We sell crop-spraying equipment through farm dealers to spraying contractors. We need a battery-electric six-rotor spraying drone, delivered without propellers and battery, which the dealer fits from our stock.

1. Volume is 600 a year. Factory cost is to be €3,000 or less, without propellers and battery.
2. It carries 20 kg of liquid. The tank holds at least 16 litres, as some fertilisers weigh 1.25 kg per litre.
3. Without propellers, battery and liquid it weighs 25 kg at most.
4. Our propellers are 910 mm across and weigh 0.25 kg each. They bolt on by four M4 screws on a 31 mm circle round an 8 mm pin. Each takes 3.0 N m at 76 N of thrust and gives 216 N at full throttle, 3,970 rpm.
5. It hovers fully loaded without a time limit from heat. Full thrust is at least twice the take-off weight.
6. Our battery has 14 cells, 52 V and 22 Ah, weighs 6.3 kg and measures up to 150 x 215 x 110 mm. Its plug is of the QS12 size. It is changed without tools.
7. One battery must be enough to spray a full tank, at 2 litres a minute or more and over a 4 m swath, through standard flat-fan tips in G3/8 caps.
8. With the propellers off, one person packs it without tools into 1,300 x 1,300 mm, 850 mm high. Nothing heavy may drop if it is let go.
9. It lands fully loaded on rough ground, with twice its weight on its feet.
10. It is flown by radio, with satellite positioning and a forward camera.
11. It works in dust and chemical mist, and is splash-proof to IPX4.
12. The maker is a metal and plastics shop. It has no carbon lay-up, and its moulds can't unscrew a thread.

## Design

## What 20 kg of liquid asks of six rotors

I estimate the bare aircraft at 19.9 kg. Propellers add 1.5 kg, the battery 6.3 kg and the liquid 20 kg, so it takes off at 47.7 kg, or 468 N. Each rotor hovers at 78 N, which needs 3.0 x 78/76 = 3.1 N m. Full throttle gives 6 x 216 = 1,296 N.

Two cases size the structure: 216 N up at the end of each arm, and a landing at twice the weight, 936/4 = 234 N on each foot.

## Six arms that must pack into 1.3 m

Propellers of 910 mm set the rotor circle. At 950 mm radius, neighbouring axes are also 950 mm apart, which leaves 40 mm between discs. Open, the aircraft is 2,018 mm wide, so the arms must fold.

Each arm folds 456 mm from the centre.

- **Sideways** loses. The folded part reaches 553 mm from its hinge, but the next hinge is only 456 mm away. The arms would have to be stepped in height.
- **Upward** loses. The arms would stand about 1,180 mm over the floor, against a limit of 850 mm.
- **Downward** works. With arm axes 600 mm up and the hinge pin 28 mm below them, the end lamps stop 19 mm above the ground. The widest points are the propeller pins, 1,174 mm apart.

## A hinge that thrust closes

At full throttle the hinge sees 216 x 0.494 = 107 N m. With the pin below the tube, thrust pulls on the pin and presses the two knuckle faces together above the axis. The faces touch only on that upper land, about 44 mm above the pin, so the force is 107/0.044 = 2.4 kN. The 6 mm pin is in double shear at 2,400/56 = 43 MPa. A pin above the tube would put this pull on the locking thread instead.

The lock can therefore be a nylon sleeve on a coarse 52 mm thread, which bears only the arm's own weight. It opens in 5.5 turns by hand. A sprung catch on 24 ratchet teeth stops it from unscrewing.

The knuckles are die-cast A380; at 3,600 of each a year, milling them from solid would work against the cost aim. The moving knuckle's tongue is the weak section. The pull passes about 10 mm below its middle, which gives about 115 MPa of bending and tension together, against a yield near 160 MPa. It needs a load test.

The level arm weighs about 8 N m at the pin. Two nested wave washers on each side of the eye brake the fold at an estimated 11 N m, so a released arm should stay where it is.

## Metal arms and a metal centre

Without carbon, the tubes are 6061-T6, 40 mm across. The inner tube has a 2 mm wall. At the mouth of its seat it bears 216 x 806/2,161 = 81 MPa. At its pin hole inside the seat it would bear 98 MPa even if the seat took none of the moment. Yield is 276 MPa; fatigue there and in the cast tongue must still be worked out. The outer tube sees about half the moment, so 1.2 mm is enough: 216 x 416/1,378 = 65 MPa. A 2 mm wall there would add 0.7 kg over six arms.

Six extruded seats stand between two 2 mm plates. The plates take each arm's moment as push and pull, 216 x 0.842/0.046 = 4.0 kN. A slit in each seat lets the plate bolts squeeze the tube. The canopy is moulded ABS. The lower shell is vacuum formed, which keeps its tool cheap at 600 a year.

## Drive pods

Hovering takes 3.1 N m, so I choose a bought 9620 stator with 3.8 N m lasting and 11.3 N m peak. At 0.095 N m per ampere, hovering takes 33 A in the windings, against the controller's 40 A. The six take 6 x 3.1 N m x 250 rad/s = 4.7 kW, or about 100 A from the battery with losses. There is no gearbox.

We make the parts round it: a turned hub, bell cap and steel rotor ring, a die-cast controller case with fins, and a clamp sawn from an extrusion. Thrust runs from the bell to the headed shaft, then through its circlip, the lower of two 6001 bearings, the spacer, the upper bearing's outer ring and the hub to the case and clamp. A pin in the clamp enters a notch in the tube and sets the rotor upright.

## Tank, battery and legs in one load path

The tank hangs from two side bars between the legs, and the battery lies on the tank. Hanging the tank from the centre plates would need extra struts past the battery. This way the liquid's weight goes straight into the legs on landing, and 62 mm stays free above the tallest battery. The liquid's middle lies about 30 mm ahead of centre, which moves the balance by 20 x 30/47.7 = 13 mm.

The HDPE tank is rotomoulded, as a blow-moulding tool is hard to pay off at 600 a year. Threaded bosses are spin-welded in. The filler cap's thread is turned after moulding, because the moulds can't unscrew.

Legs and skids are 20 x 2 mm tube. At twice the weight, a leg bears (234 x 184 - 141 x 72)/464 = 71 MPa of sideways bending at its socket. A skid bears about 85 MPa at its screw hole. Glass-filled nylon tees join them.

## Spraying through the downwash

A separate boom would be one more thing to fold. The side arms already put tips 1,872 mm apart under the rotors, so tips hang under the two side and two front arms. Four 015 tips pass 4 x 0.6 = 2.4 L/min at 3 bar, from a pump rated at 5 L/min. Soft TPU mounts let the rods give 15 degrees when they strike something.

## Leads, hoses and the supply

The battery plugs into a 300 A anti-spark socket that feeds a board laid out for 6 x 40 = 240 A. Each pod's leads run inside the arm. A loose coil in the outer tube pays out what a fold draws. The 8 mm hoses run under the arms in rubber clips and reduce to 6 mm at the rods.

The positioning aerial stands on a mast on one front arm. Its edge is 406 mm from the centre, and the propellers reach in to 495 mm.

## Build and service

The leg frame comes first, then the tank, the centre body, the arms and the pods. The leads are drawn through the arms before their power plugs are soldered on. The electronics deck and the canopy go on last. Three screws free the canopy. Spin direction and spray are checked before any propeller is fitted.

## Against the brief

- **Cost:** not costed; to be priced against €3,000. The rotomoulded tank, formed shell, cast knuckles and extruded clamps and seats serve it.
- **Payload of 20 kg:** the drive is sized for it; to be tested in flight.
- **Tank of 16 L:** estimated at 16 to 20 L; to be measured.
- **Mass of 25 kg:** estimated at 19.9 kg. The metal tubes and plates may bring it to 21.9 kg, still inside; to be weighed.
- **Propeller fit:** met, with four M4 holes on a 31 mm circle, the 8 mm pin and 40 mm between discs.
- **Lasting hover:** 3.1 N m against 3.8, or 3.2 at the higher mass; heat to be tested.
- **Thrust:** 2.8 times take-off weight for bursts of 3 s, or 2.7 at the higher mass. They draw about 440 A, above the battery socket's 300 A rating. Its maker must confirm this, or a 300 A limit would leave about 2.1 times; to be tested.
- **Battery fit and change:** met, with 156 x 227 x 172 mm of room, straps, buckles and one plug.
- **Full tank on one battery:** 20 L takes 8.3 min. At about 100 A from the battery, 80% of the charge lasts 10.6 min; to be tested.
- **Flow:** 2.4 L/min by the tips' rating; to be tested.
- **Swath of 4 m:** to be tested.
- **Packed size:** met, at 1,174 mm and 763 mm high.
- **Packing without tools:** met, by a catch and 5.5 turns of a sleeve on each arm.
- **No dropping arm:** not met once the brake washers are worn; to be tested with new and with worn ones.
- **Landing:** tubes at about 85 MPa or less with all four feet down, or 89 at the higher mass. On two feet, loaded at the foam's outer ends, a skid reaches 468 x 169/285 = 277 MPa, just over yield, so it needs a thicker wall; landing on fewer feet, and the joints, to be tested.
- **Radio, positioning and camera:** met, by the receiver, radio, satellite aerial and nose camera.
- **IPX4:** to be tested. The body has a foam seal and grommets, but must not be immersed.
- **Dust and chemical mist:** not shown. The motors are open, and the ABS and PC have to be checked against the sprays' solvents.
- **Maker's limits:** met, without carbon; the inner threads of cap and sleeves are cut after moulding.

One weak spot can hurt someone. The brake washers wear, and must be renewed once an unlocked arm sinks by itself. The folded stop won't take a falling arm. No aircraft may go to a dealer until each hinge has a damper, which the model still lacks, to let the arm down slowly even on worn washers. Still to be worked out are its size for the arm's 8 N m, its hold on the moving knuckle, as the pin doesn't turn with the arm, and its room beside the lock sleeve and the hose. Six of them add mass and cost.

The other weak spots stay open. The side arms' nozzles pass the skids by only about 5 mm in folding, so the rods must be shortened. Pulling the battery plug is the only isolator. Changing a pod means unsoldering its power plug. I have to ask the buyer about both.

design.py (build123d, millimetres) builds the pieces and their assembly, and ends with product, the parts list, where each made piece names the folder of its shop programs. Its other words: bodies: what moves as one, the first standing still; joins: how the copies of a body hold; joints: a tree, each at 0 in the pose drawn; stops: copies that meet at the end of a range; springs: their two ends; cables: drawn only; order: each copy with the way it comes from, and how far; show: about six seconds of the product at work; carries: the load of its use; yearly: how many are made in a year; spec: the ratings, loads, sizes and flows of such a product; drives: what moves each axis; tools: tool points with their payload; balances: it walks, flies, swims or balances. Part 1 of 4:

FILE: design.py
"""Six-rotor crop sprayer, 1900 mm wheelbase, as delivered: propellers and flight pack are not fitted."""

import functools
import math

from build123d import *


# ---- layout
ARM_Z = 600  # arm axes over the floor
ROTOR_R = 950
ARM_ANGLES = (0, 60, 120, 180, 240, 300)  # the nose looks between the last two
SPRAY_ARMS = (0, 3, 4, 5)
MAST_ARM = 4
TUBE_D, INNER_WALL, OUTER_WALL = 40, 2, 1.2
TUBE_SEAT, TUBE_GRIP = 40.1, 39  # bores of hard and of rubber pieces
CLEAR = {3: 3.4, 4: 4.5, 5: 5.5}  # clearance holes
FITTED = 4.1  # holes in which an M4 bolt or a 4 mm pin sets a place
DOWEL_D, DOWEL_L = 4, 8
PITCH = {3: 0.5, 4: 0.7, 5: 0.8, 8: 1.25}

# ---- canopy; heights from the arm axes
CANOPY_PLAN = ((48, -158), (134, -108), (161, -48), (161, 85), (147, 101), (48, 158))  # right half, at the skirt's edge
CANOPY_SIDE, CANOPY_END = CANOPY_PLAN[2][0], CANOPY_PLAN[-1][1]
CANOPY_WALL, CANOPY_DRAFT, CANOPY_CORNER, CANOPY_EDGE = 2.4, 2.5, 8, 5
SKIRT_Z = -25
CROWN_Z, CROWN_R, CROWN_Y = 70, 600, 12
HUMP_Z, HUMP_Y, HUMP_ACROSS_R, HUMP_ALONG_R = 92, 25, 170, 310
HUMP_W, HUMP_L, HUMP_CORNER, HUMP_BASE, HUMP_DRAFT = 186, 272, 37, 24, 10
NOTCH_W, NOTCH_TOP, NOTCH_R = 62, 22, 5
SKIRT_SCREW_Z = -8
CAMERA_Z, CAMERA_W, CAMERA_H, CAMERA_DEEP = 24, 108, 34, 24
CAMERA_SCREWS, CAMERA_LEAD_D = 22, 8
LAMP_X, LAMP_D, EYE_D = 34, 17, 14

PLATE_T, PLATE_GAP = 2, 4.7  # thickness; edge of the bottom plate inside the canopy's outline
RIM_SEAL = 3  # square foam strip between that edge and the canopy
SEAT_W, SEAT_H, SEAT_WALL, SEAT_SLIT = 58, 44, 2, 1.5
SEAT_R, SEAT_L, SEAT_CELL = 72, 72, (12, 20)  # its cells lie between these distances from the middle
SEAT_CHANNEL, SEAT_WEB = 5, 4  # its columns are hollow for the bolts' width, with a web at half height
SEAT_STOP, ROUGH_BORE, LEAD_IN = 2, 38, 0.8  # seats and pod clamps are bored from their extruded size, which stays as a shoulder
SEAT_BOLTS = ((8, -24.5), (8, 24.5), (64, -24.5), (64, 24.5), (36, 0))  # along the seat and across it; the last pins the tube
CLINCH_HOLE = 5.4  # M4 self-clinching nuts
PLATE_OUT = SEAT_H / 2 + PLATE_T
TOP_TIP, TOP_VALLEY, TOP_OPENING = (146, 33), (112, 40), 136
PAN_WALL, PAN_RIM, PAN_DEEP, PAN_SLOPE = 1.5, 10, 6, 35  # lower shell
PAN_LEG_HOLE, PAN_LEG_OPEN, PAN_LEAD_HOLE = 45, 50, 10
POST_W, POST_H, POST_L, POST_Y = 12, 20, 14, 41
POST_SCREW, POST_THREAD = 7.5, 8  # from the post's outer face; depth
DECK_W, DECK_L, DECK_CUT, DECK_T, DECK_LIFT = 188, 204, 40, 2, 12
DECK_POSTS = tuple((x, y) for x in (-66, 66) for y in (-38, 38))
DECK_WINDOWS = ((-58, 0, 14, 34), (58, 0, 14, 34), (0, 35, 44, 12), (0, -37, 44, 16))  # x, y, width, length
BOARD_D, BOARD_T, BOARD_LIFT = 112, 2.4, 10  # distribution board
BOARD_POSTS = tuple((x, y) for x in (-44, 44) for y in (-25.5, 25.5))
XT_R, XT_L, XT_W, XT_H, XT_PLUG = 28.5, 27, 20.8, 10.2, 14  # XT90PW socket and XT90 plug
XT_PIN_R, XT_PINS, XT_HOLE = 31, 10.9, 3.8  # its two anchor legs are soldered in slots 9.4 further out
PLUG_MOVES = ((10.5, 0), (0, 11), (-14, 0), (0, 50))  # the plug's way off its socket and out of the frame: outward and up
SIGNAL_H, POWER_H = 7, 16  # mated heights of the latched plugs: JST GH for signals and 5 V, JST VH for 52 V
THROTTLE_SOCKETS = ((35, 30), (35, 90), (35, 150), (35, 210), (43, 210), (35, 330))  # radius and bearing
LOOM_SOCKET, MODULE_SOCKET, PUMP_SOCKET, METER_SOCKETS = (0, 3), (-11, 13), (0, 46), ((-37, 21.5), (37, 21.5))
FEED_AT, FEED_W, FEED_H, FEED_TURNS = ((-10.5, -11.5), (10.5, -11.5)), 16, 12, (-90, -100)  # press-fit terminals of the battery leads; the way their lugs point
FEED_PINS = (6, 2.54, 1.5)  # rows each way, pitch and holes
FEED_D, EYELET_W, EYELET_T, EYELET_HOLE, EYELET_END, EYELET_BARREL = 10.5, 14, 2, 8.4, 27, (9, 7, 13)  # 4 AWG lead; its tube lug 25 mm2 M8, barrel: outside, bore, length
INLET_AT, INLET_W, INLET_T, INLET_DROP = (20, -120), 36, 17, 54  # battery socket
INLET_SCREWS, INLET_FLANGE, INLET_WINDOW = (-14, 14), (36, 5), (32, 20)  # y of its screws; length and thickness of its flange; the leads' window
INLET_POLE, INLET_CUP = 7.5, 9  # its poles from the middle; depth of their solder cups
GROMMETS, GROMMET_HOLE = ((-84, 48), (88, 42), (80, 54)), 8  # one for each lead to the spray system
BOOT_R, BOOT_WALL, BOOT_COLLAR = 146, 2, (16, 19.5, 70, 49)  # collar: from, to, width, height
BOOT_ROWS = ((19, 62, 44, 6), (32, 54, 43.5, 13), (50, 46, 43, 19), (72, 42.5, 42.5, 21))  # along, width, height, corner

# ---- fold hinge; x along the arm from the pin, z from the arm's axis
HINGE_R, PIN_Z, PIN_D, PIN_PLAY = 456, -28, 6, 0.03  # both knuckles are reamed for the pin
FOLD, HEEL = 90, 12  # the arm hangs plumb, with the tongue's heel, so long, against the roof of the slot
SOCKET_X, SOCKET_D, TUBE_STOP = -75, 47, -13
COLLAR_D, RIM_D, KNUCKLE_BORE, WEB_BORE = 53, 57, 42, 34
BUNG_D, BUNG_T, LOOM_D, LOOM_Z = 38, 8, 11, -8  # a foam bung shuts the inner tube round the leads' braided sleeve
GUARD_BORE, GUARD_FLANGE = 16, (24, 2)  # the grommet in which that sleeve slides
KNUCKLE_BOLTS, KNUCKLE_PAD = (-54, -24), 24.5
LOCK_X, LOCK_D, LOCK_PITCH, LOCK_TRAVEL = 20, 52, 4, 22  # coarse thread
LOCK_DEEP, LOCK_ROOT, LOCK_PLAY, LOCK_RELIEF = 1.6, 1.1, 0.2, (19, 6)  # its groove's depth and width at the root; relief: from, width
FACE_X, FACE_CONE, FACE_LAND, FACE_RELIEF = 38, 5, 5, 0.6  # where the knuckles meet; they touch only above the land's height, opposite the pin
LUG_X, LUG_W, LUG_R, LUG_GUSSET = (-19, 18), 25, 11, 8
SLOT_W, SLOT_DRAFT, SLOT_BACK, SLOT_ROOF = 16.8, 1.2, -8.5, -26.6  # its width at the pin; its roof ends at the back
SPOT_D = 11  # seats of the pin's head and washer
TONGUE_W, TONGUE_Z, EYE_R = 15.5, (-23, -12.5), 7.5
BRAKE_BORE, BRAKE_D, BRAKE_T, BRAKE_NEST = 8.4, 15, 0.9, 2  # wave washers, nested in a recess on each side of the eye, keep the arm from falling on its heel
BRAKE_SEAT, BRAKE_BOSS_D, BRAKE_BOSS_H = 6.5, 8.2, 1.5  # the recess's floor, from the tongue's middle; the boss that centres them
TONGUE_GROOVE, TONGUE_FLOOR = (4, 35, 6), 3.5  # from, to, width; the metal under it
CUP_D, CUP_END, CUP_FLOOR, CUP_BORE, CUP_PIN_X = 48, 78, 4, 20, 60
CUP_SEAT, CUP_PIN_OUT = 40.2, 23.8  # tubes and pins are bonded in; the pins end under the sleeve
SLEEVE_D, SLEEVE_L, SLEEVE_BAND, SLEEVE_NOSE_D = 61, 65, 8, 47
SLEEVE_FLUTES = 12
RATCHET_TEETH, RATCHET_FLOOR, RATCHET_L, RATCHET_GAP, RATCHET_RAMP = 24, 28.2, 7, 4, 40
CATCH_X, CATCH_Z, CATCH_W, CATCH_LIFT, CATCH_PIN = 10, 33, 8, 15, 3
CATCH_TAIL, CATCH_TOOTH, CATCH_TAB = 13, (11, 13.5, 18.5, 3), (8, 18, 9)  # tooth: from, to, nose, width; tab: length, width, height
CATCH_HEEL, CATCH_NOSE = (6, 8.6), -1  # the heel rests on the knuckle's rim, which keeps the nose above the sleeve
CATCH_PAD, EAR_W, EAR_R = 27.7, 16, 4
SPRING_X, SPRING_D, SPRING_WIRE, SPRING_SEAT, SPRING_L, SPRING_FREE = 1, 4.5, 0.5, 25, 12, 15
INNER_R = SEAT_R + SEAT_STOP
INNER_L = HINGE_R + TUBE_STOP - INNER_R
INNER_HOLES = ((SEAT_BOLTS[-1][0] - SEAT_STOP, (0, 0, -1)), *((HINGE_R - INNER_R + x, (0, -1, 0)) for x in KNUCKLE_BOLTS))  # along the tube, direction
OUTER_R, OUTER_L = HINGE_R + FACE_X + CUP_FLOOR, 474

# ---- drive pod; x outward from the motor's axis, z from the arm's axis
CLAMP_X, CLAMP_D, CLAMP_TOP, CLAMP_PAD = (-52, 38), 46, 24, 41
CLAMP_FLANGE, CLAMP_STOP = 4, OUTER_R + OUTER_L - ROTOR_R  # the case is bolted down on the flange; the tube ends on a shoulder
CLOCK_X, CLOCK_NOTCH = 17, 8  # a pin in the clamp and a notch in the tube's end set the rotor upright
CLAMP_LUG_W, CLAMP_LUG_Z, CLAMP_SLIT, CLAMP_THREAD = 15, -38, 2, 8
CLAMP_LUG_X, CLAMP_LUG_ROOT, CLAMP_LUG_SLOPE = (-44, 21), -23.5, 30  # the lug's foot; its ends slope up from there
CLAMP_SLOTS, CLAMP_SLOT = (-29, 17), (7, 22)
PINCH_X, PINCH_Z = (-42, -14, 14), -30
FLOOR_T, FLOOR_SCREWS = 1.5, ((-72, -26.5), (-72, 26.5))  # a cover only
LEAD_X, LEAD_SLOT = 29.5, (11, 22)  # the leads rise from the tube into the case
CASE_X, CASE_W, CASE_CUT, CASE_TOP, CASE_WALL, CASE_THREAD = (-92, 40), 62, 9, 44, 2, 10
CASE_Z = CLAMP_TOP + FLOOR_T
CASE_SCREWS = tuple((x, y) for x in (-25, 25) for y in (-27, 27))  # under the motor's foot
FIN_X, FIN_H, FIN_T, FIN_PITCH, FINS = (-88, -56), 8, 2.2, 6.5, 7
PHASE_X, PHASE_HOLE, PHASE_BORE, PHASE_D = -43, 10, 6.5, 3  # the three phase leads fill one grommet
PILOT_H = 2.8
ESC_SCREWS = ((-52, -19), (-52, 19))
BEARING_D, BEARING_OUT, BEARING_W, BEARING_LAND = 12, 28, 8, 17.1  # 6001
BEARING_Z, BEARING_SEAT = (47, 64), BEARING_OUT - 0.02
PRELOAD_D, PRELOAD_T, PRELOAD_H = (12.8, 15.6), 0.2, 0.9  # wave spring on the upper inner ring, at its working height
BOND = 0.08  # play of a bonded seat
HUB_FOOT_D, HUB_D, HUB_BOSS_D, HUB_LIP, HUB_LIP_D = 72, 66, 34, 2, 24
HUB_POCKET_D, HUB_SPOKE, HUB_SCREW_R, HUB_THREAD = 60, 9, 25, 10
STATOR_D, STATOR_H, SLOTS, POLES = 96, 20, 36, 40  # 9620
RING_D, RING_BORE, RING_Z, RING_H = 104, 101, 52, 22
MAGNET_T = 2
BELL_TOP, BELL_RIM, BELL_ROOF, BELL_HUB_D, BELL_HUB_Z = 82, 80.5, 78, 40, 75
BELL_WALL, WINDOWS, WINDOW_W = 3, 16, 12
BELL_BOSS_D, BELL_SPIGOT, SPACER_D = 16, RING_BORE - BOND, BEARING_OUT - 0.1
PROP_SCREW_R, PROP_PIN_D, PROP_PIN_TOP = 15.5, 8, 103
SHAFT_END, SHAFT_HEAD = 44.8, (16, 2)
GROOVE_D, GROOVE_W = 11.5, 1.1  # DIN 471 12 x 1
LENS_D, LENS_L, LENS_FLANGE, LENS_WALL, LENS_FLUTES = 44, 20, 3, 2, 10
LENS_FACETS = (22, 12, 0.8)  # a hexagon on its nose: across flats at foot and top, height
LENS_SCREWS = ((-16.5, 19.5), (16.5, 19.5))
LAMP_BOARD_D, LAMP_BOARD_T, LAMP_FLAT, LAMP_LEAD = 42, 1.6, 19, (8, 0)

# ---- spray drops
MOUNT_L, MOUNT_W, MOUNT_T, MOUNT_D, MOUNT_H, MOUNT_FLOOR = 52, 20, 4, 19, 52, 30
MOUNT_X = -14  # from the motor's axis
MOUNT_NECK, MOUNT_GIVE = 22, 15  # it bends here, by so many degrees
MOUNT_SCREWS = ((-21, -4.25), (21, 4.25))
BUSH_D, BUSH_L, BUSH_FLANGE = 5, 3.8, (7.5, 0.8)  # under the screws' heads
ROD_D, ROD_WALL, ROD_L = 14, 1, 146
ROD_Z = CLAMP_LUG_Z - MOUNT_FLOOR - ROD_L  # its lower end
ROD_SLOT_Z, ROD_SLOT = 44, (7, 26)  # the hose enters here
VALVE_Z, CAP_Z, TIP_Z, VALVE_L = -18, -52, -72, 31  # below the rod's end; the valve's reach
NOZZLE_D, NOZZLE_PITCH = 16.66, 1.337  # G3/8
CLIP_R, CLIP_W, CLIP_T, CLIP_DROP = (378, 760), 4, 1.5, 30
MAST_R, MAST_D, MAST_WALL, MAST_L, MAST_Z = 372, 12, 1, 128, 24
MAST_CLAMP_W, MAST_LUG, MAST_BORE, MAST_LEAD_D = 16, 14, 12.1, 6
MAST_COLLAR_D, MAST_COLLAR_WALL, MAST_COLLAR_L, MAST_COLLAR_Z = 16, 1.9, 30, 72
AERIAL_D, AERIAL_H = 68, 16
HOSE_MAIN, HOSE_ARM, HOSE_DROP = 12, 8, 6
TIE_W, TIE_T, TIE_HEAD = 3.6, 1.2, (6.4, 4.6, 6.2)
FORK_AT, FORK_T, LEAD_TIES, LEAD_D, LEAD_SPREAD = 422, 15, (400, 490), 4, 10  # up the legs; the leads lie so many degrees to each side

# ---- landing gear
GEAR_D, GEAR_WALL, GEAR_SEAT = 20, 2, 20.2
SKID_X, SKID_L, LEG_FOOT_Y = 325, 614, 138
FOAM_D, FOAM_BORE, FOAM_L = 38, 19, 130
LEG_SPLAY, LEG_RAKE = 20, 7
BAR_AT, BRACE_AT = 330, 60  # up the leg from the skid's axis
TEE_D, TEE_RUN, TEE_REACH, TEE_FLOOR = 27, 38, 40, 17
SKID_TEE_BACK, BRACE_TEE_BACK = 12, 14  # seats of the screws' heads; those under the skids are sunk, so that only foam meets the ground
TEE_BAND = 14  # the run is three half bands, as the mould has no slanted core
INSERT_L, BAR_THREAD = 16, 15
LEG_HEAD_D, LEG_HEAD_H, LEG_SOCKET_D, LEG_SOCKET_L, LEG_TOP, LEG_SCREW_Z = 38, 18, 26, 56, 22, 14
LEG_SINK_D, LEG_THREAD = 9.5, 9
LEG_SCREWS = tuple((x, y) for x in (-7, 11) for y in (-9, 9))
LEG_UP = Vector(-math.sin(math.radians(LEG_SPLAY)) * math.cos(math.radians(LEG_RAKE)), -math.sin(math.radians(LEG_RAKE)), math.cos(math.radians(LEG_SPLAY)) * math.cos(math.radians(LEG_RAKE)))
LEG_TILT = math.degrees(math.acos(LEG_UP.Z))
LEG_SPAN = (ARM_Z - PLATE_OUT - FOAM_D / 2) / LEG_UP.Z  # skid's axis to the bottom plate
LEG_L = LEG_SPAN - TEE_FLOOR - LEG_TOP
SKID_TEE_ANGLE, BRACE_TEE_ANGLE = 90 - LEG_RAKE, math.degrees(math.acos(-LEG_UP.X))
BAR_X, BAR_Y, BAR_Z = Vector(SKID_X, LEG_FOOT_Y, FOAM_D / 2) + LEG_UP * BAR_AT
BAR_L, BRACE_L = 2 * (BAR_Y - TEE_FLOOR), 2 * (SKID_X + LEG_UP.X * BRACE_AT - TEE_FLOOR)
HANGER_OUT, HANGER_L, HANGER_T, HANGER_BOLT_Y = 223, 112, 3, 28
HANGER_BEND_R, HANGER_CORNER, HANGER_EDGE = 4, 6, 9  # the last: from the upper holes to the edge

# ---- tank; z from its side ledges. A facet: bearing of its outside from +x, lean inward, a point on it
INSERT_D, INSERT_DEEP = 7, 10  # blind M5 inserts
BOSS_D, BOSS_FLANGE, BOSS_DEEP, INSERT_HEAD = 10, 15, 11, 1
TANK_Z = BAR_Z - GEAR_D / 2 - HANGER_T - INSERT_HEAD
TANK_WALL, TANK_EDGE, TANK_SIDE, TANK_TOP, TANK_BOTTOM, RAIL_TOP = 3, 9, 172, 76, -154, 96
CHIN = (-90, -52, (0, -125, TANK_BOTTOM))
SIDE_LEAN, SIDE_SCREW_UP = 15, 36
TANK_BODY = ((0, SIDE_LEAN, (TANK_SIDE, 0, 18)), (0, 0, (TANK_SIDE, 0, 18)), (0, -33, (118, 0, TANK_BOTTOM)), (-54, 40, (165, -130, 18)), (-54, -10, (165, -130, 18)), CHIN,
             (53, 8, (TANK_SIDE, 112, 18)), (53, -24, (TANK_SIDE, 112, 18)), (90, 8, (0, 166, 18)), (90, -12, (0, 166, 18)), (90, -48, (0, 24, TANK_BOTTOM)))
TANK_LEDGE = ((0, 2, (206, 0, -20)), (0, -40, (206, 0, -20)), (-40, 0, (206, -66, 0)), (50, 0, (206, 60, 0)), (-90, 0, (0, -112, 0)), (90, 0, (0, 84, 0)))
TANK_RAIL = ((0, 10, (154, 0, TANK_TOP)), (180, 15, (76, 0, TANK_TOP)), (-90, 15, (0, -78, TANK_TOP)), (90, 20, (0, 100, TANK_TOP)))
RAIL_FLUTES, RAIL_FLUTE_R, RAIL_FLUTE_DEEP = (105, 125), 12, 2  # in the rails' fronts
RAIL_INSERTS = ((-135, -59), (135, -59))
TANK_STOP = ((0, 15, (94, 0, TANK_TOP)), (-90, 15, (0, 114, TANK_TOP)), (90, 15, (0, 152, TANK_TOP)))  # the pack's back stop
NECK_AT, NECK_TILT, NECK_D, NECK_H, COLUMN_D = (0, -217, 105), 14, 126, 22, 134
NECK_PITCH, NECK_THREAD, NECK_BORE, MOUTH_D, MOUTH_DEEP = 3, 17, 104, 101, 18  # the mouth under the neck ring is cut plumb
NECK_MINOR, NECK_RELIEF, NECK_SPIGOT = 122.7, 122, (97, 100.6, 2.5)  # spigot: bore, outside, length
LEDGE_SCREW_X, HANGER_SCREW_Y = 192, (-46, 46)
LEDGE_INSERTS = tuple((x, y) for x in (-LEDGE_SCREW_X, LEDGE_SCREW_X) for y in HANGER_SCREW_Y)
TRAY_W, TRAY_L, TRAY_Y, TRAY_T, TRAY_SLOTS, TRAY_PITCH = 124, 180, 8, 2, 7, 19
TRAY_INSERTS = tuple((x, TRAY_Y + y) for x in (-52, 52) for y in (-80, 80))
PAD_W, PAD_L, PAD_T = 80, 16, 5  # the pack, 150 x 215 x 110 at most, lies on two of these, clear of the screws' heads
PUMP_INSERTS = tuple((x, y) for x in (-30, 30) for y in (-78, -38))
CHIN_INSERTS = tuple((x, y) for x in (-37, 37) for y in (22, 52))  # across, and up the chin
OUTLET_Y, OUTLET_D = 0, 16
STRAP_Y, STRAP_W, STRAP_T, STRAP_SLOT = (-30, 46), 38, 1.2, (54, 6)  # the tray pinches it; its slots there: x, width
CAP_D, CAP_H, CAP_WALL, CAP_DISH_D, CAP_DISH, CAP_RIBS, VENT_D = 138, 24, 2.5, 92, 4, 36, 5
VENT_BORE, STRAINER_RIM, CAP_LAND = 3.4, 108, 0.4  # the last: left uncut under the cap's roof
GASKET_D, GASKET_T, GASKET_FITTED = (114, 127), 4, 2.5  # closed-cell foam, sprung in behind the cap's thread
PUMP_Y, PUMP_Z, PUMP_L, PUMP_HEAD = -130, -30, 104, (58, 40, 73)  # front, axis under its feet, length; head: width, length, height
PUMP_OUT, PUMP_IN = (44, -116, -52), (0, -66, -63)  # ends of its ports
OUTLET_L, METER_L, FORK_L, FORK_PITCH, REDUCER_L = 27, 46, 40, 15, 36

# ---- modules taped on the deck: x, y, width, length, height
CONTROLLER, BUS_HUB, RADIO, POWER_MODULE, RECEIVER = (0, 0, 72, 48, 18), (0, -70, 60, 44, 14), (0, 70, 62, 54, 22), (-79, 0, 26, 52, 13), (79, 0, 24, 42, 10)
STUB_D, RADIO_STUBS, RECEIVER_STUB = 5, ((-24, -20, 24), (24, -20, 24)), (-6, 0, 20)  # their aerials stand under the plastic hump: x, y, length


UP = (Align.CENTER, Align.CENTER, Align.MIN)
DOWN = (Align.CENTER, Align.CENTER, Align.MAX)
SIDES = (-1, 1)


def sin(angle):
    return math.sin(math.radians(angle))


def cos(angle):
    return math.cos(math.radians(angle))


def tan(angle):
    return math.tan(math.radians(angle))


def facing(at, way, x_dir=None):
    """A place at a point, with its z along way."""
    return Location(Plane(origin=at, x_dir=x_dir, z_dir=way))


def turned(points, axis=Axis.Z):
    """A solid of revolution: (radius, z) about Z, or (x, radius) about X."""
    with BuildPart() as body:
        with BuildSketch(Plane.XZ):
            Polygon(*points, align=None)
        revolve(axis=axis)
    return body.part


def tube(d, wall, length):
    with BuildPart() as body:
        with BuildSketch():
            Circle(d / 2)
            Circle(d / 2 - wall, mode=Mode.SUBTRACT)
        extrude(amount=length)
    return body.part


def drilled(d, depth, tap=0, tap_depth=0):
    """What a 118 degree drill, and a tap after it, take away below z = 0; depth is to the drill's point."""
    full = depth - d / 2 / tan(59)
    mouth = [(tap / 2, 0), (tap / 2, -tap_depth), (d / 2, -tap_depth)] if tap else [(d / 2, 0)]
    return turned([(0, 0), *mouth, (d / 2, -full), (0, -depth)])


def tapped(m, length):
    """A blind tapped hole with room for the chips."""
    return drilled(m - PITCH[m], length + 3, m, length)


def leg_point(sx, sy, up):
    """A point on the axis of a leg, so far up from the skid."""
    p = Vector(SKID_X, LEG_FOOT_Y, FOAM_D / 2) + LEG_UP * up
    return Vector(sx * p.X, sy * p.Y, p.Z)


def leg_way(sx, sy):
    return Vector(sx * LEG_UP.X, sy * LEG_UP.Y, LEG_UP.Z)


def leg_pad(sx, sy):
    """Where a leg's socket meets the bottom plate, in the plan; x looks the way the leg leans out."""
    top, way = leg_point(sx, sy, LEG_SPAN), leg_way(sx, sy)
    return Pos(top.X, top.Y) * Rot(0, 0, math.degrees(math.atan2(-way.Y, -way.X)))


CORNERS = tuple((sx, sy) for sx in SIDES for sy in SIDES)
SEAT_BOLT_PLACES = [Rot(0, 0, a) * Pos(SEAT_R + x, y) for a in ARM_ANGLES for x, y in SEAT_BOLTS]
LEG_SCREW_PLACES = [leg_pad(*c) * Pos(x, y) for c in CORNERS for x, y in LEG_SCREWS]
SKIRT_PLACES = [Pos(CANOPY_SIDE, POST_Y), Pos(0, CANOPY_END) * Rot(0, 0, 90), Pos(-CANOPY_SIDE, POST_Y) * Rot(0, 0, 180), Pos(0, -CANOPY_END) * Rot(0, 0, -90)]  # x looks out; the nose is last
POST_INSET = CANOPY_WALL / cos(CANOPY_DRAFT) + (-SEAT_H / 2 - SKIRT_Z) * tan(CANOPY_DRAFT)
POST_PLACES = [place * Pos(-POST_INSET, 0) for place in SKIRT_PLACES]
INLET_SCREW_PLACES = [Pos(INLET_AT) * Pos(0, y) for y in INLET_SCREWS]


def on_skirt(place, z):
    """A place on the canopy's outside at height z, with z out of the wall and y up it."""
    return place * facing((-(z - SKIRT_Z) * tan(CANOPY_DRAFT), 0, z), (cos(CANOPY_DRAFT), 0, sin(CANOPY_DRAFT)), (0, 1, 0))


SKIRT_SCREW_PLACES = [on_skirt(place, SKIRT_SCREW_Z) for place in SKIRT_PLACES[:3]]
CAMERA_PLACE = on_skirt(SKIRT_PLACES[3], CAMERA_Z)
NECK_PLACE = Pos(NECK_AT) * Rot(NECK_TILT, 0, 0)
MOUTH_AT = (NECK_PLACE * Pos(0, 0, -NECK_H)).position
CHIN_PLACE = facing(CHIN[2], (0, -cos(CHIN[1]), sin(CHIN[1])), (1, 0, 0))
SIDE_PLACE = Pos(TANK_BODY[0][2]) * Rot(0, 90 - SIDE_LEAN, 0)  # z out of the tank's leaning side, x down it
INSERT_PLACES = [*(Pos(x, y, 0) for x, y in LEDGE_INSERTS), *(Pos(x, y, TANK_TOP) for x, y in TRAY_INSERTS),
                 *(Pos(x, y, TANK_BOTTOM) * Rot(180, 0, 0) for x, y in PUMP_INSERTS), *(CHIN_PLACE * Pos(x, y) for x, y in CHIN_INSERTS),
                 *(Rot(0, 0, turn) * SIDE_PLACE * Pos(-SIDE_SCREW_UP, y) for turn in (180, 0) for y in HANGER_SCREW_Y), *(Pos(x, y, RAIL_TOP) for x, y in RAIL_INSERTS)]


# ---- centre body
def body_plan(inset, corner):
    """The canopy's outline, set in."""
    with BuildSketch() as plan:
        Polygon(*CANOPY_PLAN, *((-x, y) for x, y in reversed(CANOPY_PLAN)), align=None)
        if inset:
            offset(amount=-inset, kind=Kind.INTERSECTION)
        fillet(plan.vertices(), corner)
    return plan.sketch


@functools.cache
def canopy_form(inset):
    """The canopy as a solid, so far under its outside."""
    with BuildPart() as hump:
        with BuildSketch(Plane.XY.offset(HUMP_BASE)):
            RectangleRounded(HUMP_W - 2 * inset, HUMP_L - 2 * inset, HUMP_CORNER - inset)
        extrude(amount=HUMP_Z, taper=HUMP_DRAFT)
        spine = Axis((0, HUMP_Y, HUMP_Z - HUMP_ALONG_R), (1, 0, 0))
        with BuildSketch(Plane.XZ.offset(-HUMP_Y)):
            with Locations((0, HUMP_Z - HUMP_ACROSS_R)):
                Circle(HUMP_ACROSS_R - inset)
            Rectangle(HUMP_W + 20, 2 * HUMP_Z + 20, mode=Mode.INTERSECT)
        revolve(axis=spine, mode=Mode.INTERSECT)
        roof = hump.faces().filter_by(lambda f: f.geom_type in (GeomType.TORUS, GeomType.REVOLUTION))
        fillet([e for e in roof.edges() if sum(e in f.edges() for f in roof) == 1], CANOPY_EDGE - inset)
    with BuildPart() as form:
        extrude(Plane.XY.offset(SKIRT_Z) * body_plan(inset, CANOPY_CORNER + 3 - inset), amount=CROWN_Z - SKIRT_Z + 5, taper=CANOPY_DRAFT)
        with Locations((0, CROWN_Y, CROWN_Z - CROWN_R)):
            Sphere(CROWN_R - inset, rotation=(0, 90, 0), mode=Mode.INTERSECT)
        fillet(form.faces().filter_by(GeomType.SPHERE).edges(), CANOPY_EDGE - inset)
        add(hump.part)
    return form.part


def canopy_moulding():
    with BuildPart() as canopy:
        add(canopy_form(0))
        add(canopy_form(CANOPY_WALL), mode=Mode.SUBTRACT)
        for angle in ARM_ANGLES:
            with BuildSketch(Plane.YZ.rotated((0, 0, angle)).offset(BOOT_R)) as notch:
                with Locations((0, NOTCH_TOP)):
                    Trapezoid(NOTCH_W + 2 * NOTCH_W * tan(1), NOTCH_W, 89, align=(Align.CENTER, Align.MAX))
                fillet(notch.vertices(), NOTCH_R)
            extrude(amount=30, mode=Mode.SUBTRACT)
    return canopy.part


def make_canopy():
    with BuildPart() as canopy:
        add(canopy_moulding())
        with Locations(*SKIRT_SCREW_PLACES, *(CAMERA_PLACE * Pos(s * CAMERA_SCREWS, 0) for s in SIDES)):
            Cylinder(CLEAR[3] / 2, 4 * CANOPY_WALL, mode=Mode.SUBTRACT)
        with Locations(CAMERA_PLACE * Pos(0, 6)):
            Cylinder(CAMERA_LEAD_D / 2, 4 * CANOPY_WALL, mode=Mode.SUBTRACT)
    return canopy.part


def pan_form(wall):
    """The lower shell's dish as a solid that hangs from z = 0, grown by wall."""
    with BuildPart() as form:
        extrude(body_plan(PLATE_GAP + PAN_RIM - wall / cos(PAN_SLOPE), 20 + wall / cos(PAN_SLOPE)), amount=-PAN_DEEP - wall, taper=PAN_SLOPE)
        fillet(form.faces().sort_by(Axis.Z)[0].edges(), 6 + wall)
    return form.part


def pan_leg_holes():
    """The lower shell's openings for the leg sockets run out through its rim, so that it comes off with the legs in place."""
    with BuildSketch() as holes:
        with Locations(*(leg_pad(*corner) * Pos(1.5, 0) for corner in CORNERS)):
            Circle(PAN_LEG_HOLE / 2)
            Rectangle(PAN_LEG_OPEN, PAN_LEG_HOLE, align=(Align.MIN, Align.CENTER))
    return holes.sketch


def make_lower_shell():
    with BuildPart() as pan:
        extrude(body_plan(PLATE_GAP, CANOPY_CORNER), amount=-PAN_WALL)
        add(pan_form(PAN_WALL))
        add(pan_form(0), mode=Mode.SUBTRACT)
        extrude(pan_leg_holes(), amount=20, both=True, mode=Mode.SUBTRACT)
        with BuildSketch():
            with Locations(INLET_AT):
                RectangleRounded(INLET_W + 2, INLET_T + 2, 4.5)
            with Locations(*GROMMETS):
                Circle(PAN_LEAD_HOLE / 2)
            with Locations(*(place * Pos(-POST_SCREW, 0) for place in POST_PLACES)):
                Circle(CLEAR[3] / 2)
        extrude(amount=-20, mode=Mode.SUBTRACT)
    return pan.part


def make_bottom_plate():
    with BuildPart() as plate:
        with BuildSketch():
            add(body_plan(PLATE_GAP, CANOPY_CORNER))
            with Locations(*SEAT_BOLT_PLACES):
                Circle(CLINCH_HOLE / 2, mode=Mode.SUBTRACT)
            with Locations(*LEG_SCREW_PLACES):
                Circle(CLEAR[4] / 2, mode=Mode.SUBTRACT)
            with Locations(*BOARD_POSTS, *INLET_SCREW_PLACES, *(place * Pos(-POST_SCREW, 0) for place in POST_PLACES)):
                Circle(CLEAR[3] / 2, mode=Mode.SUBTRACT)
            with Locations(INLET_AT):
                RectangleRounded(*INLET_WINDOW, 4, mode=Mode.SUBTRACT)
            with Locations(*GROMMETS):
                Circle(GROMMET_HOLE / 2, mode=Mode.SUBTRACT)
        extrude(amount=PLATE_T)
    return plate.part


def make_top_plate():
    star = [(r * cos(a) - y * sin(a), r * sin(a) + y * cos(a)) for a in ARM_ANGLES
            for r, y in ((TOP_VALLEY[0], -TOP_VALLEY[1]), (TOP_TIP[0], -TOP_TIP[1]), TOP_TIP, TOP_VALLEY)]
    with BuildPart() as plate:
        with BuildSketch() as plan:
            Polygon(*star, align=None)
            fillet(plan.vertices(), 5)
            Circle(TOP_OPENING / 2, mode=Mode.SUBTRACT)
            with Locations(*SEAT_BOLT_PLACES):
                Circle(CLEAR[4] / 2, mode=Mode.SUBTRACT)
            with Locations(*DECK_POSTS):
                Circle(CLEAR[3] / 2, mode=Mode.SUBTRACT)
        extrude(amount=PLATE_T)
    return plate.part


def make_deck():
    with BuildPart() as deck:
        with BuildSketch() as plan:
            Rectangle(DECK_W, DECK_L)
            chamfer(plan.vertices(), DECK_CUT)
            fillet(plan.vertices(), 8)
            for x, y, width, length in DECK_WINDOWS:
                with Locations((x, y)):
                    RectangleRounded(width, length, 4, mode=Mode.SUBTRACT)
            with Locations(*DECK_POSTS):
                Circle(CLEAR[3] / 2, mode=Mode.SUBTRACT)
        extrude(amount=DECK_T)
    return deck.part


def seat_section():
    """The arm seat's extrusion: a ring between two hollow columns, which the plate bolts pass through."""
    inner, outer = SEAT_CELL
    with BuildSketch() as cells:
        Rectangle(2 * outer, SEAT_H - 2 * SEAT_WALL)
        Circle(SEAT_H / 2, mode=Mode.SUBTRACT)
        Rectangle(2 * inner, SEAT_H, mode=Mode.SUBTRACT)
        fillet(cells.vertices(), 0.8)
    with BuildSketch() as section:
        RectangleRounded(SEAT_W, SEAT_H, 2)
        Circle(ROUGH_BORE / 2, mode=Mode.SUBTRACT)
        add(cells.sketch, mode=Mode.SUBTRACT)
        high = (SEAT_H - SEAT_WEB) / 2 - SEAT_WALL
        with GridLocations(2 * SEAT_BOLTS[1][1], high + SEAT_WEB, 2, 2):
            RectangleRounded(SEAT_CHANNEL, high, 1, mode=Mode.SUBTRACT)
    return section.sketch


def tube_seat(mouth, floor):
    """What boring takes out of an extrusion, along x: the tube's seat, with its lead-in."""
    r, inward = TUBE_SEAT / 2, math.copysign(LEAD_IN, floor - mouth)
    return turned([(mouth, 0), (mouth, r + LEAD_IN), (mouth + inward, r), (floor, r), (floor, 0)], Axis.X)


def make_arm_seat():
    with BuildPart() as seat:
        extrude(Plane.YZ * seat_section(), amount=SEAT_L)
        add(tube_seat(SEAT_L, SEAT_STOP), mode=Mode.SUBTRACT)
        with Locations(*SEAT_BOLTS[:-1]):
            Cylinder(CLEAR[4] / 2, 2 * SEAT_H, mode=Mode.SUBTRACT)
        with Locations(SEAT_BOLTS[-1]):
            Cylinder(FITTED / 2, 2 * SEAT_H, mode=Mode.SUBTRACT)
        Box(SEAT_L, SEAT_W, SEAT_SLIT, align=(Align.MIN, Align.MIN, Align.CENTER), mode=Mode.SUBTRACT)  # the slit lets the plate bolts squeeze the tube
    return seat.part


def make_shell_post():
    """Carries the lower shell below and the canopy's skirt on its leaning face."""
    with BuildPart() as post:
        with BuildSketch(Plane.XZ):
            Polygon((-POST_L, 0), (0, 0), (-POST_H * tan(CANOPY_DRAFT), POST_H), (-POST_L, POST_H), align=None)
        extrude(amount=POST_W / 2, both=True)
        with Locations(facing((-POST_SCREW, 0, 0), (0, 0, -1))):
            add(tapped(3, POST_THREAD), mode=Mode.SUBTRACT)
        with Locations(post_screw_place()):
            Cylinder(1.5, 3 * POST_L, mode=Mode.SUBTRACT)
    return post.part


def post_screw_place():
    return Pos(POST_INSET, 0, SEAT_H / 2) * on_skirt(Pos(), SKIRT_SCREW_Z)


def boot_form(wall):
    """The root boot as a solid along z, so far under its outside."""
    with BuildPart() as form:
        for z, width, height, corner in BOOT_ROWS:
            with BuildSketch(Plane.XY.offset(z)):
                RectangleRounded(width - 2 * wall, height - 2 * wall, corner - wall)
        loft()
        extrude(form.faces().sort_by(Axis.Z)[0], amount=BOOT_ROWS[0][0])
    return form.part


def make_root_boot():
    """Fairs the round arm into the canopy's notch and seals it."""
    start, end, width, height = BOOT_COLLAR
    with BuildPart() as boot:
        add(boot_form(0))
        with BuildSketch(Plane.XY.offset(start)):
            RectangleRounded(width, height, 9)
        extrude(amount=end - start)
        add(boot_form(BOOT_WALL), mode=Mode.SUBTRACT)
        Cylinder(TUBE_GRIP / 2, BOOT_ROWS[-1][0], align=UP, mode=Mode.SUBTRACT)  # its lip is stretched on the tube
    return boot.part


def make_distribution_board():
    with BuildPart() as board:
        with BuildSketch():
            Circle(BOARD_D / 2)
            with Locations(*BOARD_POSTS):
                Circle(1.6, mode=Mode.SUBTRACT)
            with Locations(*(Rot(0, 0, a) * Pos(XT_PIN_R, s * XT_PINS / 2) for a in ARM_ANGLES for s in SIDES)):
                Circle(XT_HOLE / 2, mode=Mode.SUBTRACT)
            rows, pitch, hole = FEED_PINS
            with Locations(*FEED_AT):
                with GridLocations(pitch, pitch, rows, rows):
                    Circle(hole / 2, mode=Mode.SUBTRACT)
        extrude(amount=BOARD_T)
    return board.part


# ---- arms and fold hinges
def make_inner_tube():
    with BuildPart() as arm:
        add(tube(TUBE_D, INNER_WALL, INNER_L), rotation=(0, 90, 0))
        with Locations(*(facing((x, 0, 0), way) for x, way in INNER_HOLES)):
            Cylinder(FITTED / 2, 2 * TUBE_D, mode=Mode.SUBTRACT)
    return arm.part


def make_mast_arm_tube():
    with BuildPart() as arm:
        add(make_inner_tube())
        with Locations((MAST_R - INNER_R, 0)):  # the aerial's lead
            Cylinder(MAST_LEAD_D / 2, TUBE_D, align=UP, mode=Mode.SUBTRACT)
    return arm.part


def make_outer_tube():
    with BuildPart() as arm:
        add(tube(TUBE_D, OUTER_WALL, OUTER_L), rotation=(0, 90, 0))
        with Locations((HINGE_R + CUP_PIN_X - OUTER_R, 0)):
            Cylinder(FITTED / 2, 2 * TUBE_D, rotation=(90, 0, 0), mode=Mode.SUBTRACT)
        with BuildSketch():
            with Locations((OUTER_L, 0)):
                SlotOverall(2 * CLOCK_NOTCH, FITTED)
        extrude(amount=TUBE_D, mode=Mode.SUBTRACT)
    return arm.part


def make_arm_bung():
    with BuildPart() as bung:
        with BuildSketch():
            Circle(BUNG_D / 2)
            with Locations((0, LOOM_Z)):
                Circle(LOOM_D / 2, mode=Mode.SUBTRACT)
        extrude(amount=BUNG_T)
    return bung.part


def face_x(r):
    """The knuckles meet on a shallow cone, which centres them."""
    return FACE_X - (CUP_D / 2 - r) * tan(FACE_CONE)


def lock_grooves(root, crest, phase):
    """The turns of the lock thread's groove about z, right-handed, with 60 degree flanks."""
    mouth = crest + math.copysign(LOCK_PLAY, crest - root)
    narrow, wide = LOCK_ROOT / 2, LOCK_ROOT / 2 + abs(mouth - root) * tan(30)
    with BuildPart() as turn:
        with BuildLine() as path:
            Helix(LOCK_PITCH, LOCK_PITCH, root)
        with BuildSketch(Plane.XZ):
            Polygon((root, -narrow), (mouth, -wide), (mouth, wide), (root, narrow), align=None)
        sweep(path=path.line, is_frenet=True)
    return [Pos(0, 0, phase + k * LOCK_PITCH) * turn.part for k in range(-2, 6)]


def lock_spigot():
    """The fixed knuckle's threaded end, from its rim outward along z."""
    r, lead = LOCK_D / 2, LOCK_DEEP + 0.2
    end = face_x(r - lead) - LOCK_X
    with BuildPart() as spigot:
        add(turned([(0, -2), (r, -2), (r, end - lead), (r - lead, end), (0, face_x(0) - LOCK_X)]))
        for groove in lock_grooves(r - LOCK_DEEP, r, 0):
            add(groove, mode=Mode.SUBTRACT)
    return spigot.part


SLEEVE_PLACE = facing((LOCK_X, 0, 0), (1, 0, 0), (0, 0, 1))


def knuckle_slot():
    """The tongue's room in the fixed knuckle. Behind the pin it has a roof, which stops the folded arm."""
    back, front = LUG_X[0] - LUG_GUSSET, 60
    narrow, wide = (SLOT_W / 2 + x * tan(SLOT_DRAFT) for x in (back, front))
    with BuildPart() as slot:
        with BuildSketch(Plane.XY.offset(-10)):
            Polygon((back, -narrow), (front, -wide), (front, wide), (back, narrow), align=None)
        extrude(amount=-40)
        with BuildSketch(Plane.XZ):
            Polygon((back, roof_z(back)), (SLOT_BACK, SLOT_ROOF), (SLOT_BACK, 0), (back, 0), align=None)
        extrude(amount=SLOT_W, both=True, mode=Mode.SUBTRACT)
    return slot.part


def roof_z(x):
    return SLOT_ROOF - (SLOT_BACK - x) * tan(SLOT_DRAFT)


def face_relief():
    """The fixed knuckle's face stands back below the land, so that the pin, the land and the sleeve between them fix the arm without play."""
    with BuildPart() as relief:
        add(turned([(face_x(0) - FACE_RELIEF, 0), (face_x(RIM_D / 2) - FACE_RELIEF, RIM_D / 2), (CUP_END, RIM_D / 2 + 1), (CUP_END, 0)], Axis.X))
        split(bisect_by=Plane((FACE_X, 0, FACE_LAND), z_dir=(-sin(FACE_CONE), 0, cos(FACE_CONE))), keep=Keep.BOTTOM)
    return relief.part


def knuckle_socket():
    """The cored socket of the fixed knuckle, with stock to bore, and the way for the leads through its web."""
    r, web = CUP_SEAT / 2, WEB_BORE / 2
    return turned([(SOCKET_X - 40, 0), (SOCKET_X - 40, r + 2), (SOCKET_X, r + LEAD_IN), (SOCKET_X + 1.1, r - 0.3), (TUBE_STOP - 1.3, r - 1.4), (TUBE_STOP - 0.3, r - 2.4),
                   (TUBE_STOP - 0.3, web + 0.2), (TUBE_STOP + 3, web), (TUBE_STOP + 3, 0)], Axis.X)


def knuckle_bore():
    r = KNUCKLE_BORE / 2
    return turned([(TUBE_STOP + 3, 0), (TUBE_STOP + 3, r - 1.5), (TUBE_STOP + 4, r - 0.5), (FACE_X + 2, r + 0.6), (FACE_X + 40, r + 1.5), (FACE_X + 40, 0)], Axis.X)


def catch_room():
    """Between the catch's ears, with the seat of its spring."""
    with BuildPart() as room:
        with BuildSketch(Plane.XY.offset(CATCH_PAD)):
            with Locations((SLOT_BACK, 0)):
                Rectangle(CATCH_X + EAR_R - SLOT_BACK + 1, CATCH_W + 0.4, align=(Align.MIN, Align.CENTER))
        extrude(amount=40, taper=-2)
        with Locations((SPRING_X, 0, SPRING_SEAT)):
            Cone(SPRING_D / 2 + 0.2, SPRING_D / 2 + 0.5, 4, align=UP)
    return room.part


def fixed_casting():
    """The fixed knuckle as it leaves the die."""
    socket, collar, x = SOCKET_D / 2, COLLAR_D / 2, SOCKET_X
    bands = [p for start in (x + 0.5, x + 7) for p in ((start, socket), (start + 0.3, socket + 1), (start + 3.7, socket + 1), (start + 4, socket))]
    with BuildPart() as knuckle:
        add(turned([(x, 0), (x, socket), *bands, (TUBE_STOP, socket), (TUBE_STOP + 4, collar), (LOCK_X - 4.5, collar), (LOCK_X - 4, RIM_D / 2), (LOCK_X - 1.3, RIM_D / 2), (LOCK_X - 0.9, LOCK_D / 2 - 2), (LOCK_X - 0.9, 0)], Axis.X))
        add(SLEEVE_PLACE * lock_spigot())
        with BuildSketch(Plane.XZ) as lug:
            Polygon((LUG_X[0] - LUG_GUSSET, -15), (LUG_X[0], PIN_Z), (LUG_X[0], PIN_Z - LUG_R), (LUG_X[1] - 3, PIN_Z - LUG_R), (LUG_X[1], -15), align=None)
            fillet(lug.vertices().group_by(Axis.Y)[0], 4)
        extrude(amount=LUG_W / 2, both=True, taper=1.5)
        with BuildSketch(Plane.XZ):
            with Locations((CATCH_X, CATCH_Z)):
                Circle(EAR_R)
            Polygon((TUBE_STOP + 6, 24), (CATCH_X + EAR_R, 24), (CATCH_X + EAR_R, CATCH_Z), (CATCH_X - EAR_R, CATCH_Z), (CATCH_X - EAR_R - 2, CATCH_PAD), (TUBE_STOP + 6, CATCH_PAD), align=None)
        extrude(amount=EAR_W / 2, both=True, taper=1.5)
        with Locations(*(facing((b, 0, 0), (0, s, 0)) for b in KNUCKLE_BOLTS for s in SIDES)):
            Cone(6, 5, KNUCKLE_PAD, align=UP)
        for room in (knuckle_socket(), knuckle_bore(), knuckle_slot(), face_relief(), catch_room()):
            add(room, mode=Mode.SUBTRACT)
        with Locations(*(facing((0, s * LUG_W / 2, PIN_Z), (0, s, 0)) for s in SIDES)):
            Cone(SPOT_D / 2, SPOT_D / 2 + 0.5, 10, align=UP, mode=Mode.SUBTRACT)
    return knuckle.part


def make_fixed_knuckle():
    """Thrust pulls on the pin below and presses on the land above; the sleeve bears only the arm's own weight."""
    with BuildPart() as knuckle:
        add(fixed_casting())
        with Locations(facing((TUBE_STOP, 0, 0), (-1, 0, 0))):
            Cylinder(CUP_SEAT / 2, TUBE_STOP - SOCKET_X, align=UP, mode=Mode.SUBTRACT)
        with BuildSketch(Plane.XZ):
            with Locations(*((b, 0) for b in KNUCKLE_BOLTS)):
                Circle(FITTED / 2)
            with Locations((0, PIN_Z)):
                Circle(PIN_D / 2)
            with Locations((CATCH_X, CATCH_Z)):
                Circle(CATCH_PIN / 2)
        extrude(amount=COLLAR_D, both=True, mode=Mode.SUBTRACT)
    return knuckle.part


CUP_BOTTOM = FACE_X + CUP_FLOOR


def tongue_outline():
    """From the eye on the pin up into the fixed knuckle's slot, and on to the cup; the heel points down from the eye."""
    low, high = TONGUE_Z
    root, tip = ((PIN_Z - roof_z(-reach), PIN_Z - reach) for reach in (EYE_R, HEEL))
    crown = (-EYE_R * sin(45), PIN_Z + EYE_R * cos(45))
    with BuildSketch() as outline:
        with BuildLine():
            Polyline(root, tip, (tip[0] + 5, tip[1]), (EYE_R * cos(40), PIN_Z - EYE_R * sin(40)), (13, low - 1.5), (LOCK_X - 2, low), (CUP_BOTTOM - 1, low), (CUP_BOTTOM - 1, high), (9, high), crown)
            ThreePointArc(crown, (-EYE_R, PIN_Z), root)
        make_face()
        fillet(outline.vertices().sort_by_distance(root)[0], 0.8)
    return outline.sketch


def tongue_groove():
    """Makes a channel of the tongue, whose two walls take a push from the side."""
    start, end, width = TONGUE_GROOVE
    with BuildPart() as groove:
        with BuildSketch(Plane.XY.offset(TONGUE_Z[0] + TONGUE_FLOOR)):
            with Locations(((start + end) / 2, 0)):
                SlotOverall(end - start, width)
        extrude(amount=-TONGUE_Z[0] / 2, taper=-3.5)
        fillet(groove.faces().sort_by(Axis.Z)[0].edges(), 1.5)
    return groove.part

def knuckle_casting():
    """The moving knuckle as it leaves the die, with stock in its eye, in its bore and on its floor."""
    mouth, foot = CUP_SEAT / 2 - 0.25, CUP_SEAT / 2 - 0.8
    with BuildPart() as knuckle:
        extrude(Plane.XZ * tongue_outline(), amount=TONGUE_W / 2, both=True, taper=2)
        add(tongue_groove(), mode=Mode.SUBTRACT)
        with Locations(*(facing((0, 0, PIN_Z), (0, s, 0)) for s in SIDES)):
            with Locations((0, 0, BRAKE_SEAT)):
                Cone(BRAKE_D / 2 + 0.2, BRAKE_D / 2 + 1, BRAKE_BOSS_H, align=UP, mode=Mode.SUBTRACT)
                Cone(BRAKE_BOSS_D / 2, BRAKE_BOSS_D / 2 - 0.1, BRAKE_BOSS_H, align=UP)
            Cone(PIN_D / 2 - 0.75, PIN_D / 2 - 0.3, BRAKE_SEAT + BRAKE_BOSS_H, align=UP, mode=Mode.SUBTRACT)
        add(turned([(face_x(CUP_BORE / 2), CUP_BORE / 2), (FACE_X, CUP_D / 2), (CUP_END - 0.6, CUP_D / 2), (CUP_END, CUP_D / 2 - 0.6), (CUP_END, CUP_SEAT / 2 + 0.6), (CUP_END - 0.85, mouth),
                    (CUP_BOTTOM + 1.3, foot), (CUP_BOTTOM + 0.3, foot - 1), (CUP_BOTTOM + 0.3, CUP_BORE / 2 + 0.4)], Axis.X))
    return knuckle.part


def make_moving_knuckle():
    with BuildPart() as knuckle:
        add(knuckle_casting())
        with Locations(facing((CUP_BOTTOM, 0, 0), (1, 0, 0))):
            Cylinder(CUP_SEAT / 2, CUP_END, align=UP, mode=Mode.SUBTRACT)
        with BuildSketch(Plane.XZ):
            with Locations((0, PIN_Z)):
                Circle(PIN_D / 2)
            with Locations((CUP_PIN_X, 0)):
                Circle(FITTED / 2)
        extrude(amount=CUP_D, both=True, mode=Mode.SUBTRACT)
    return knuckle.part


LOCK_MAJOR, LOCK_MINOR = LOCK_D / 2 + LOCK_PLAY, LOCK_D / 2 + LOCK_PLAY - LOCK_DEEP  # the sleeve's radii


def sleeve_moulding():
    """The lock sleeve before its thread is cut."""
    r, shoulder = SLEEVE_D / 2, CUP_END - LOCK_X
    with BuildPart() as sleeve:
        add(turned([(LOCK_MINOR + 1, 0), (r - 0.1, 0), (r, RATCHET_L), (r - 0.05, SLEEVE_BAND), (r - 0.6, SLEEVE_BAND + 0.5), (r - 1.3, shoulder - 3), (r - 3, shoulder + 1.5), (SLEEVE_NOSE_D / 2, SLEEVE_L), (TUBE_D / 2 + 0.4, SLEEVE_L),
                    (TUBE_D / 2 + 0.5, shoulder), (CUP_D / 2 + 0.2, shoulder), (LOCK_MINOR + 0.2, 0.8)]))
        with PolarLocations(r - 1.7, SLEEVE_FLUTES, start_angle=180 / SLEEVE_FLUTES):
            with Locations(Pos(0, 0, SLEEVE_BAND + 1) * Rot(0, -1, 0)):
                Cone(16, 16.5, SLEEVE_L, align=(Align.MIN, Align.CENTER, Align.MIN), mode=Mode.SUBTRACT)
        with BuildSketch():
            with PolarLocations(RATCHET_FLOOR - 0.2, RATCHET_TEETH):  # the catch rides up the ramps as the sleeve is tightened, and bars the way back
                half, deep = RATCHET_GAP / 2, r - RATCHET_FLOOR + 0.4
                Polygon((0, -half), (deep + 0.4, -half), (deep, half + deep / tan(RATCHET_RAMP)), (0, half), align=None)
        extrude(amount=RATCHET_L, taper=1, mode=Mode.SUBTRACT)
    return sleeve.part


def make_lock_sleeve():
    """A union nut: it screws on the fixed knuckle and bears on the end of the moving one."""
    start, width = LOCK_RELIEF
    with BuildPart() as cut:
        Cylinder(LOCK_MAJOR + 1, start + 1, align=UP)
        for groove in lock_grooves(LOCK_MAJOR, LOCK_MINOR, LOCK_PITCH / 2):
            add(groove, mode=Mode.SUBTRACT)
    with BuildPart() as room:
        Cylinder(LOCK_MAJOR + 0.5, start + 1, align=UP)
        add(cut.part, mode=Mode.SUBTRACT)
    with BuildPart() as sleeve:
        add(sleeve_moulding())
        add(room.part, mode=Mode.SUBTRACT)
        with Locations((0, 0, start)):
            Cylinder(LOCK_MAJOR + 0.1, width, align=UP, mode=Mode.SUBTRACT)
    return sleeve.part


def make_catch():
    """Origin on its pin. The tooth keeps the sleeve from unscrewing until the tab is pressed; its nose lets the sleeve run under it."""
    start, end, nose, tooth_w = CATCH_TOOTH
    tab_l, tab_w, tab_h = CATCH_TAB
    tooth, heel, rest = RATCHET_FLOOR - CATCH_Z, CATCH_HEEL, RIM_D / 2 - CATCH_Z
    with BuildPart() as catch:
        with BuildSketch(Plane.XZ):
            Circle(3.2)
            Polygon((-CATCH_TAIL, -2), (heel[0] - 1, -2), (heel[0], rest), (heel[1], rest), (heel[1] + 0.2, -2), (nose - 2, -2), (nose, CATCH_NOSE), (nose - 3, 1.5), (3, 3),
                    (-CATCH_TAIL + tab_l, 3), (-CATCH_TAIL + tab_l - 1, tab_h - 2), (-CATCH_TAIL + 0.3, tab_h - 2), align=None)
        extrude(amount=CATCH_W / 2, both=True, taper=1)
        with BuildSketch(Plane.XZ):
            Polygon((start - 0.3, -1), (start, tooth), (end, tooth), (nose - 0.3, CATCH_NOSE), (nose - 2, 0), align=None)
        extrude(amount=tooth_w / 2, both=True, taper=1)
        with BuildSketch(Plane.XZ):
            with Locations((-CATCH_TAIL, tab_h)):
                RectangleRounded(tab_l, 2.6, 0.5, align=(Align.MIN, Align.MAX))
        extrude(amount=tab_w / 2, both=True, taper=1)
        Cylinder(CATCH_PIN / 2 + 0.1, 2 * CATCH_W, rotation=(90, 0, 0), mode=Mode.SUBTRACT)
        with Locations((SPRING_X - CATCH_X, 0, SPRING_SEAT + SPRING_L - CATCH_Z)):
            Cone(SPRING_D / 2 + 0.5, SPRING_D / 2 + 0.25, SPRING_L, align=DOWN, mode=Mode.SUBTRACT)
    return catch.part


def make_catch_spring():
    return tube(SPRING_D, SPRING_WIRE, SPRING_L)


def clip_section():
    """A rubber ring stretched on the arm, with an eye for the hose beneath."""
    with BuildSketch() as section:
        Circle(TUBE_D / 2 + CLIP_T)
        with Locations((0, -CLIP_DROP)):
            Circle(HOSE_ARM / 2 + 0.2 + CLIP_T)
        Rectangle(3, CLIP_DROP, align=(Align.CENTER, Align.MAX))
        Circle(TUBE_GRIP / 2, mode=Mode.SUBTRACT)
        with Locations((0, -CLIP_DROP)):
            Circle(HOSE_ARM / 2 + 0.2, mode=Mode.SUBTRACT)
    return section.sketch


def make_hose_clip():
    with BuildPart() as clip:
        extrude(clip_section(), amount=CLIP_W / 2, both=True)
    return clip.part


def mast_clamp_section():
    with BuildSketch() as section:
        Circle(TUBE_D / 2 + 3)
        Rectangle(MAST_D + 5, MAST_Z + 12, align=(Align.CENTER, Align.MIN))
        Rectangle(TUBE_D / 2 + 12, MAST_LUG, align=(Align.MAX, Align.CENTER))
        fillet([v for v in section.vertices() if v.X < 10 and TUBE_D / 2 < Vector(v).length < TUBE_D / 2 + 4], 3.5)
        fillet([v for v in section.vertices() if Vector(v).length > TUBE_D / 2 + 10], 2)
        Circle(TUBE_SEAT / 2, mode=Mode.SUBTRACT)
    return section.sketch


MAST_PINCH_X = -TUBE_D / 2 - 7


def make_mast_clamp():
    with BuildPart() as clamp:
        extrude(mast_clamp_section(), amount=MAST_CLAMP_W / 2, both=True)
        Box(TUBE_D, CLAMP_SLIT, TUBE_D, align=(Align.MAX, Align.CENTER, Align.CENTER), mode=Mode.SUBTRACT)
        with Locations(facing((0, MAST_Z, 0), (0, 1, 0))):
            Cylinder(MAST_BORE / 2, 20, align=UP, mode=Mode.SUBTRACT)
            Cylinder(MAST_LEAD_D / 2, 20, mode=Mode.SUBTRACT)
        with Locations(facing((MAST_PINCH_X, 0, 0), (0, 1, 0))):
            Cylinder(CLEAR[3] / 2, 10, align=UP, mode=Mode.SUBTRACT)
            Cylinder(1.5, 10, align=DOWN, mode=Mode.SUBTRACT)
    return clamp.part


def make_mast():
    return tube(MAST_D, MAST_WALL, MAST_L)


def make_mast_collar():
    return tube(MAST_COLLAR_D, MAST_COLLAR_WALL, MAST_COLLAR_L)


# ---- drive pod
def clamp_section():
    """The pod clamp's extrusion: a ring, a pad with a flange for the controller case, and the pinch lug."""
    with BuildSketch() as section:
        Circle(CLAMP_D / 2)
        Rectangle(CLAMP_PAD, CLAMP_TOP, align=(Align.CENTER, Align.MIN))
        with Locations((0, CLAMP_TOP)):
            Rectangle(CASE_W, CLAMP_FLANGE, align=(Align.CENTER, Align.MAX))
        Rectangle(CLAMP_LUG_W, -CLAMP_LUG_Z, align=(Align.CENTER, Align.MAX))
        fillet(section.vertices(), 1)
        Circle(ROUGH_BORE / 2, mode=Mode.SUBTRACT)
    return section.sketch


def lug_end(s):
    """What is milled off the pinch lug's inner (-1) or outer (1) end, seen from the side."""
    foot, low = CLAMP_LUG_X[s > 0], CLAMP_LUG_Z - 7
    toe, root = (foot + s * (z - CLAMP_LUG_Z) * tan(CLAMP_LUG_SLOPE) for z in (low, CLAMP_LUG_ROOT))
    with BuildSketch() as end:
        Polygon((toe, low), (root, CLAMP_LUG_ROOT), (root + s * 20, CLAMP_LUG_ROOT), (root + s * 20, low), align=None)
        fillet(end.vertices().sort_by_distance((root, CLAMP_LUG_ROOT))[0], 4.5)
    return end.sketch


def make_pod_clamp():
    with BuildPart() as clamp:
        extrude(Plane.YZ.offset(CLAMP_X[0]) * clamp_section(), amount=CLAMP_X[1] - CLAMP_X[0])
        add(tube_seat(CLAMP_X[0], CLAMP_STOP), rotation=(180, 0, 0), mode=Mode.SUBTRACT)
        Box(200, CLAMP_SLIT, TUBE_D, align=DOWN, mode=Mode.SUBTRACT)
        for s in SIDES:
            extrude(Plane.XZ * lug_end(s), amount=CLAMP_LUG_W, both=True, mode=Mode.SUBTRACT)
        with BuildSketch(Plane.XZ):
            with Locations(*((x, 0) for x in CLAMP_SLOTS)):
                SlotOverall(CLAMP_SLOT[1], CLAMP_SLOT[0], rotation=90)
        extrude(amount=CLAMP_D, both=True, mode=Mode.SUBTRACT)
        with BuildSketch():
            with Locations((LEAD_X, 0)):
                RectangleRounded(*LEAD_SLOT, 4)
            with Locations(*CASE_SCREWS):
                Circle(CLEAR[4] / 2)
            with Locations((CLOCK_X, 0)):
                Circle(DOWEL_D / 2)
        extrude(amount=CLAMP_TOP, mode=Mode.SUBTRACT)
        with Locations(*(facing((x, 0, PINCH_Z), (0, 1, 0)) for x in PINCH_X)):
            Cylinder(CLEAR[4] / 2, CLAMP_LUG_W, align=UP, mode=Mode.SUBTRACT)
            Cylinder(2, CLAMP_LUG_W, align=DOWN, mode=Mode.SUBTRACT)
        with Locations(*(facing((MOUNT_X + x, y, CLAMP_LUG_Z), (0, 0, -1)) for x, y in MOUNT_SCREWS), *(facing((CLAMP_X[1], y, z), (1, 0, 0)) for y, z in LENS_SCREWS)):
            add(tapped(3, CLAMP_THREAD), mode=Mode.SUBTRACT)
    return clamp.part


def case_plan(inset):
    with BuildSketch() as plan:
        with Locations((CASE_X[0], 0)):
            Rectangle(CASE_X[1] - CASE_X[0], CASE_W, align=(Align.MIN, Align.CENTER))
        chamfer(plan.vertices().group_by(Axis.X)[0], CASE_CUT)
        if inset:
            offset(amount=-inset, kind=Kind.INTERSECTION)
        fillet(plan.vertices(), 4.5 - inset)
    return plan.sketch
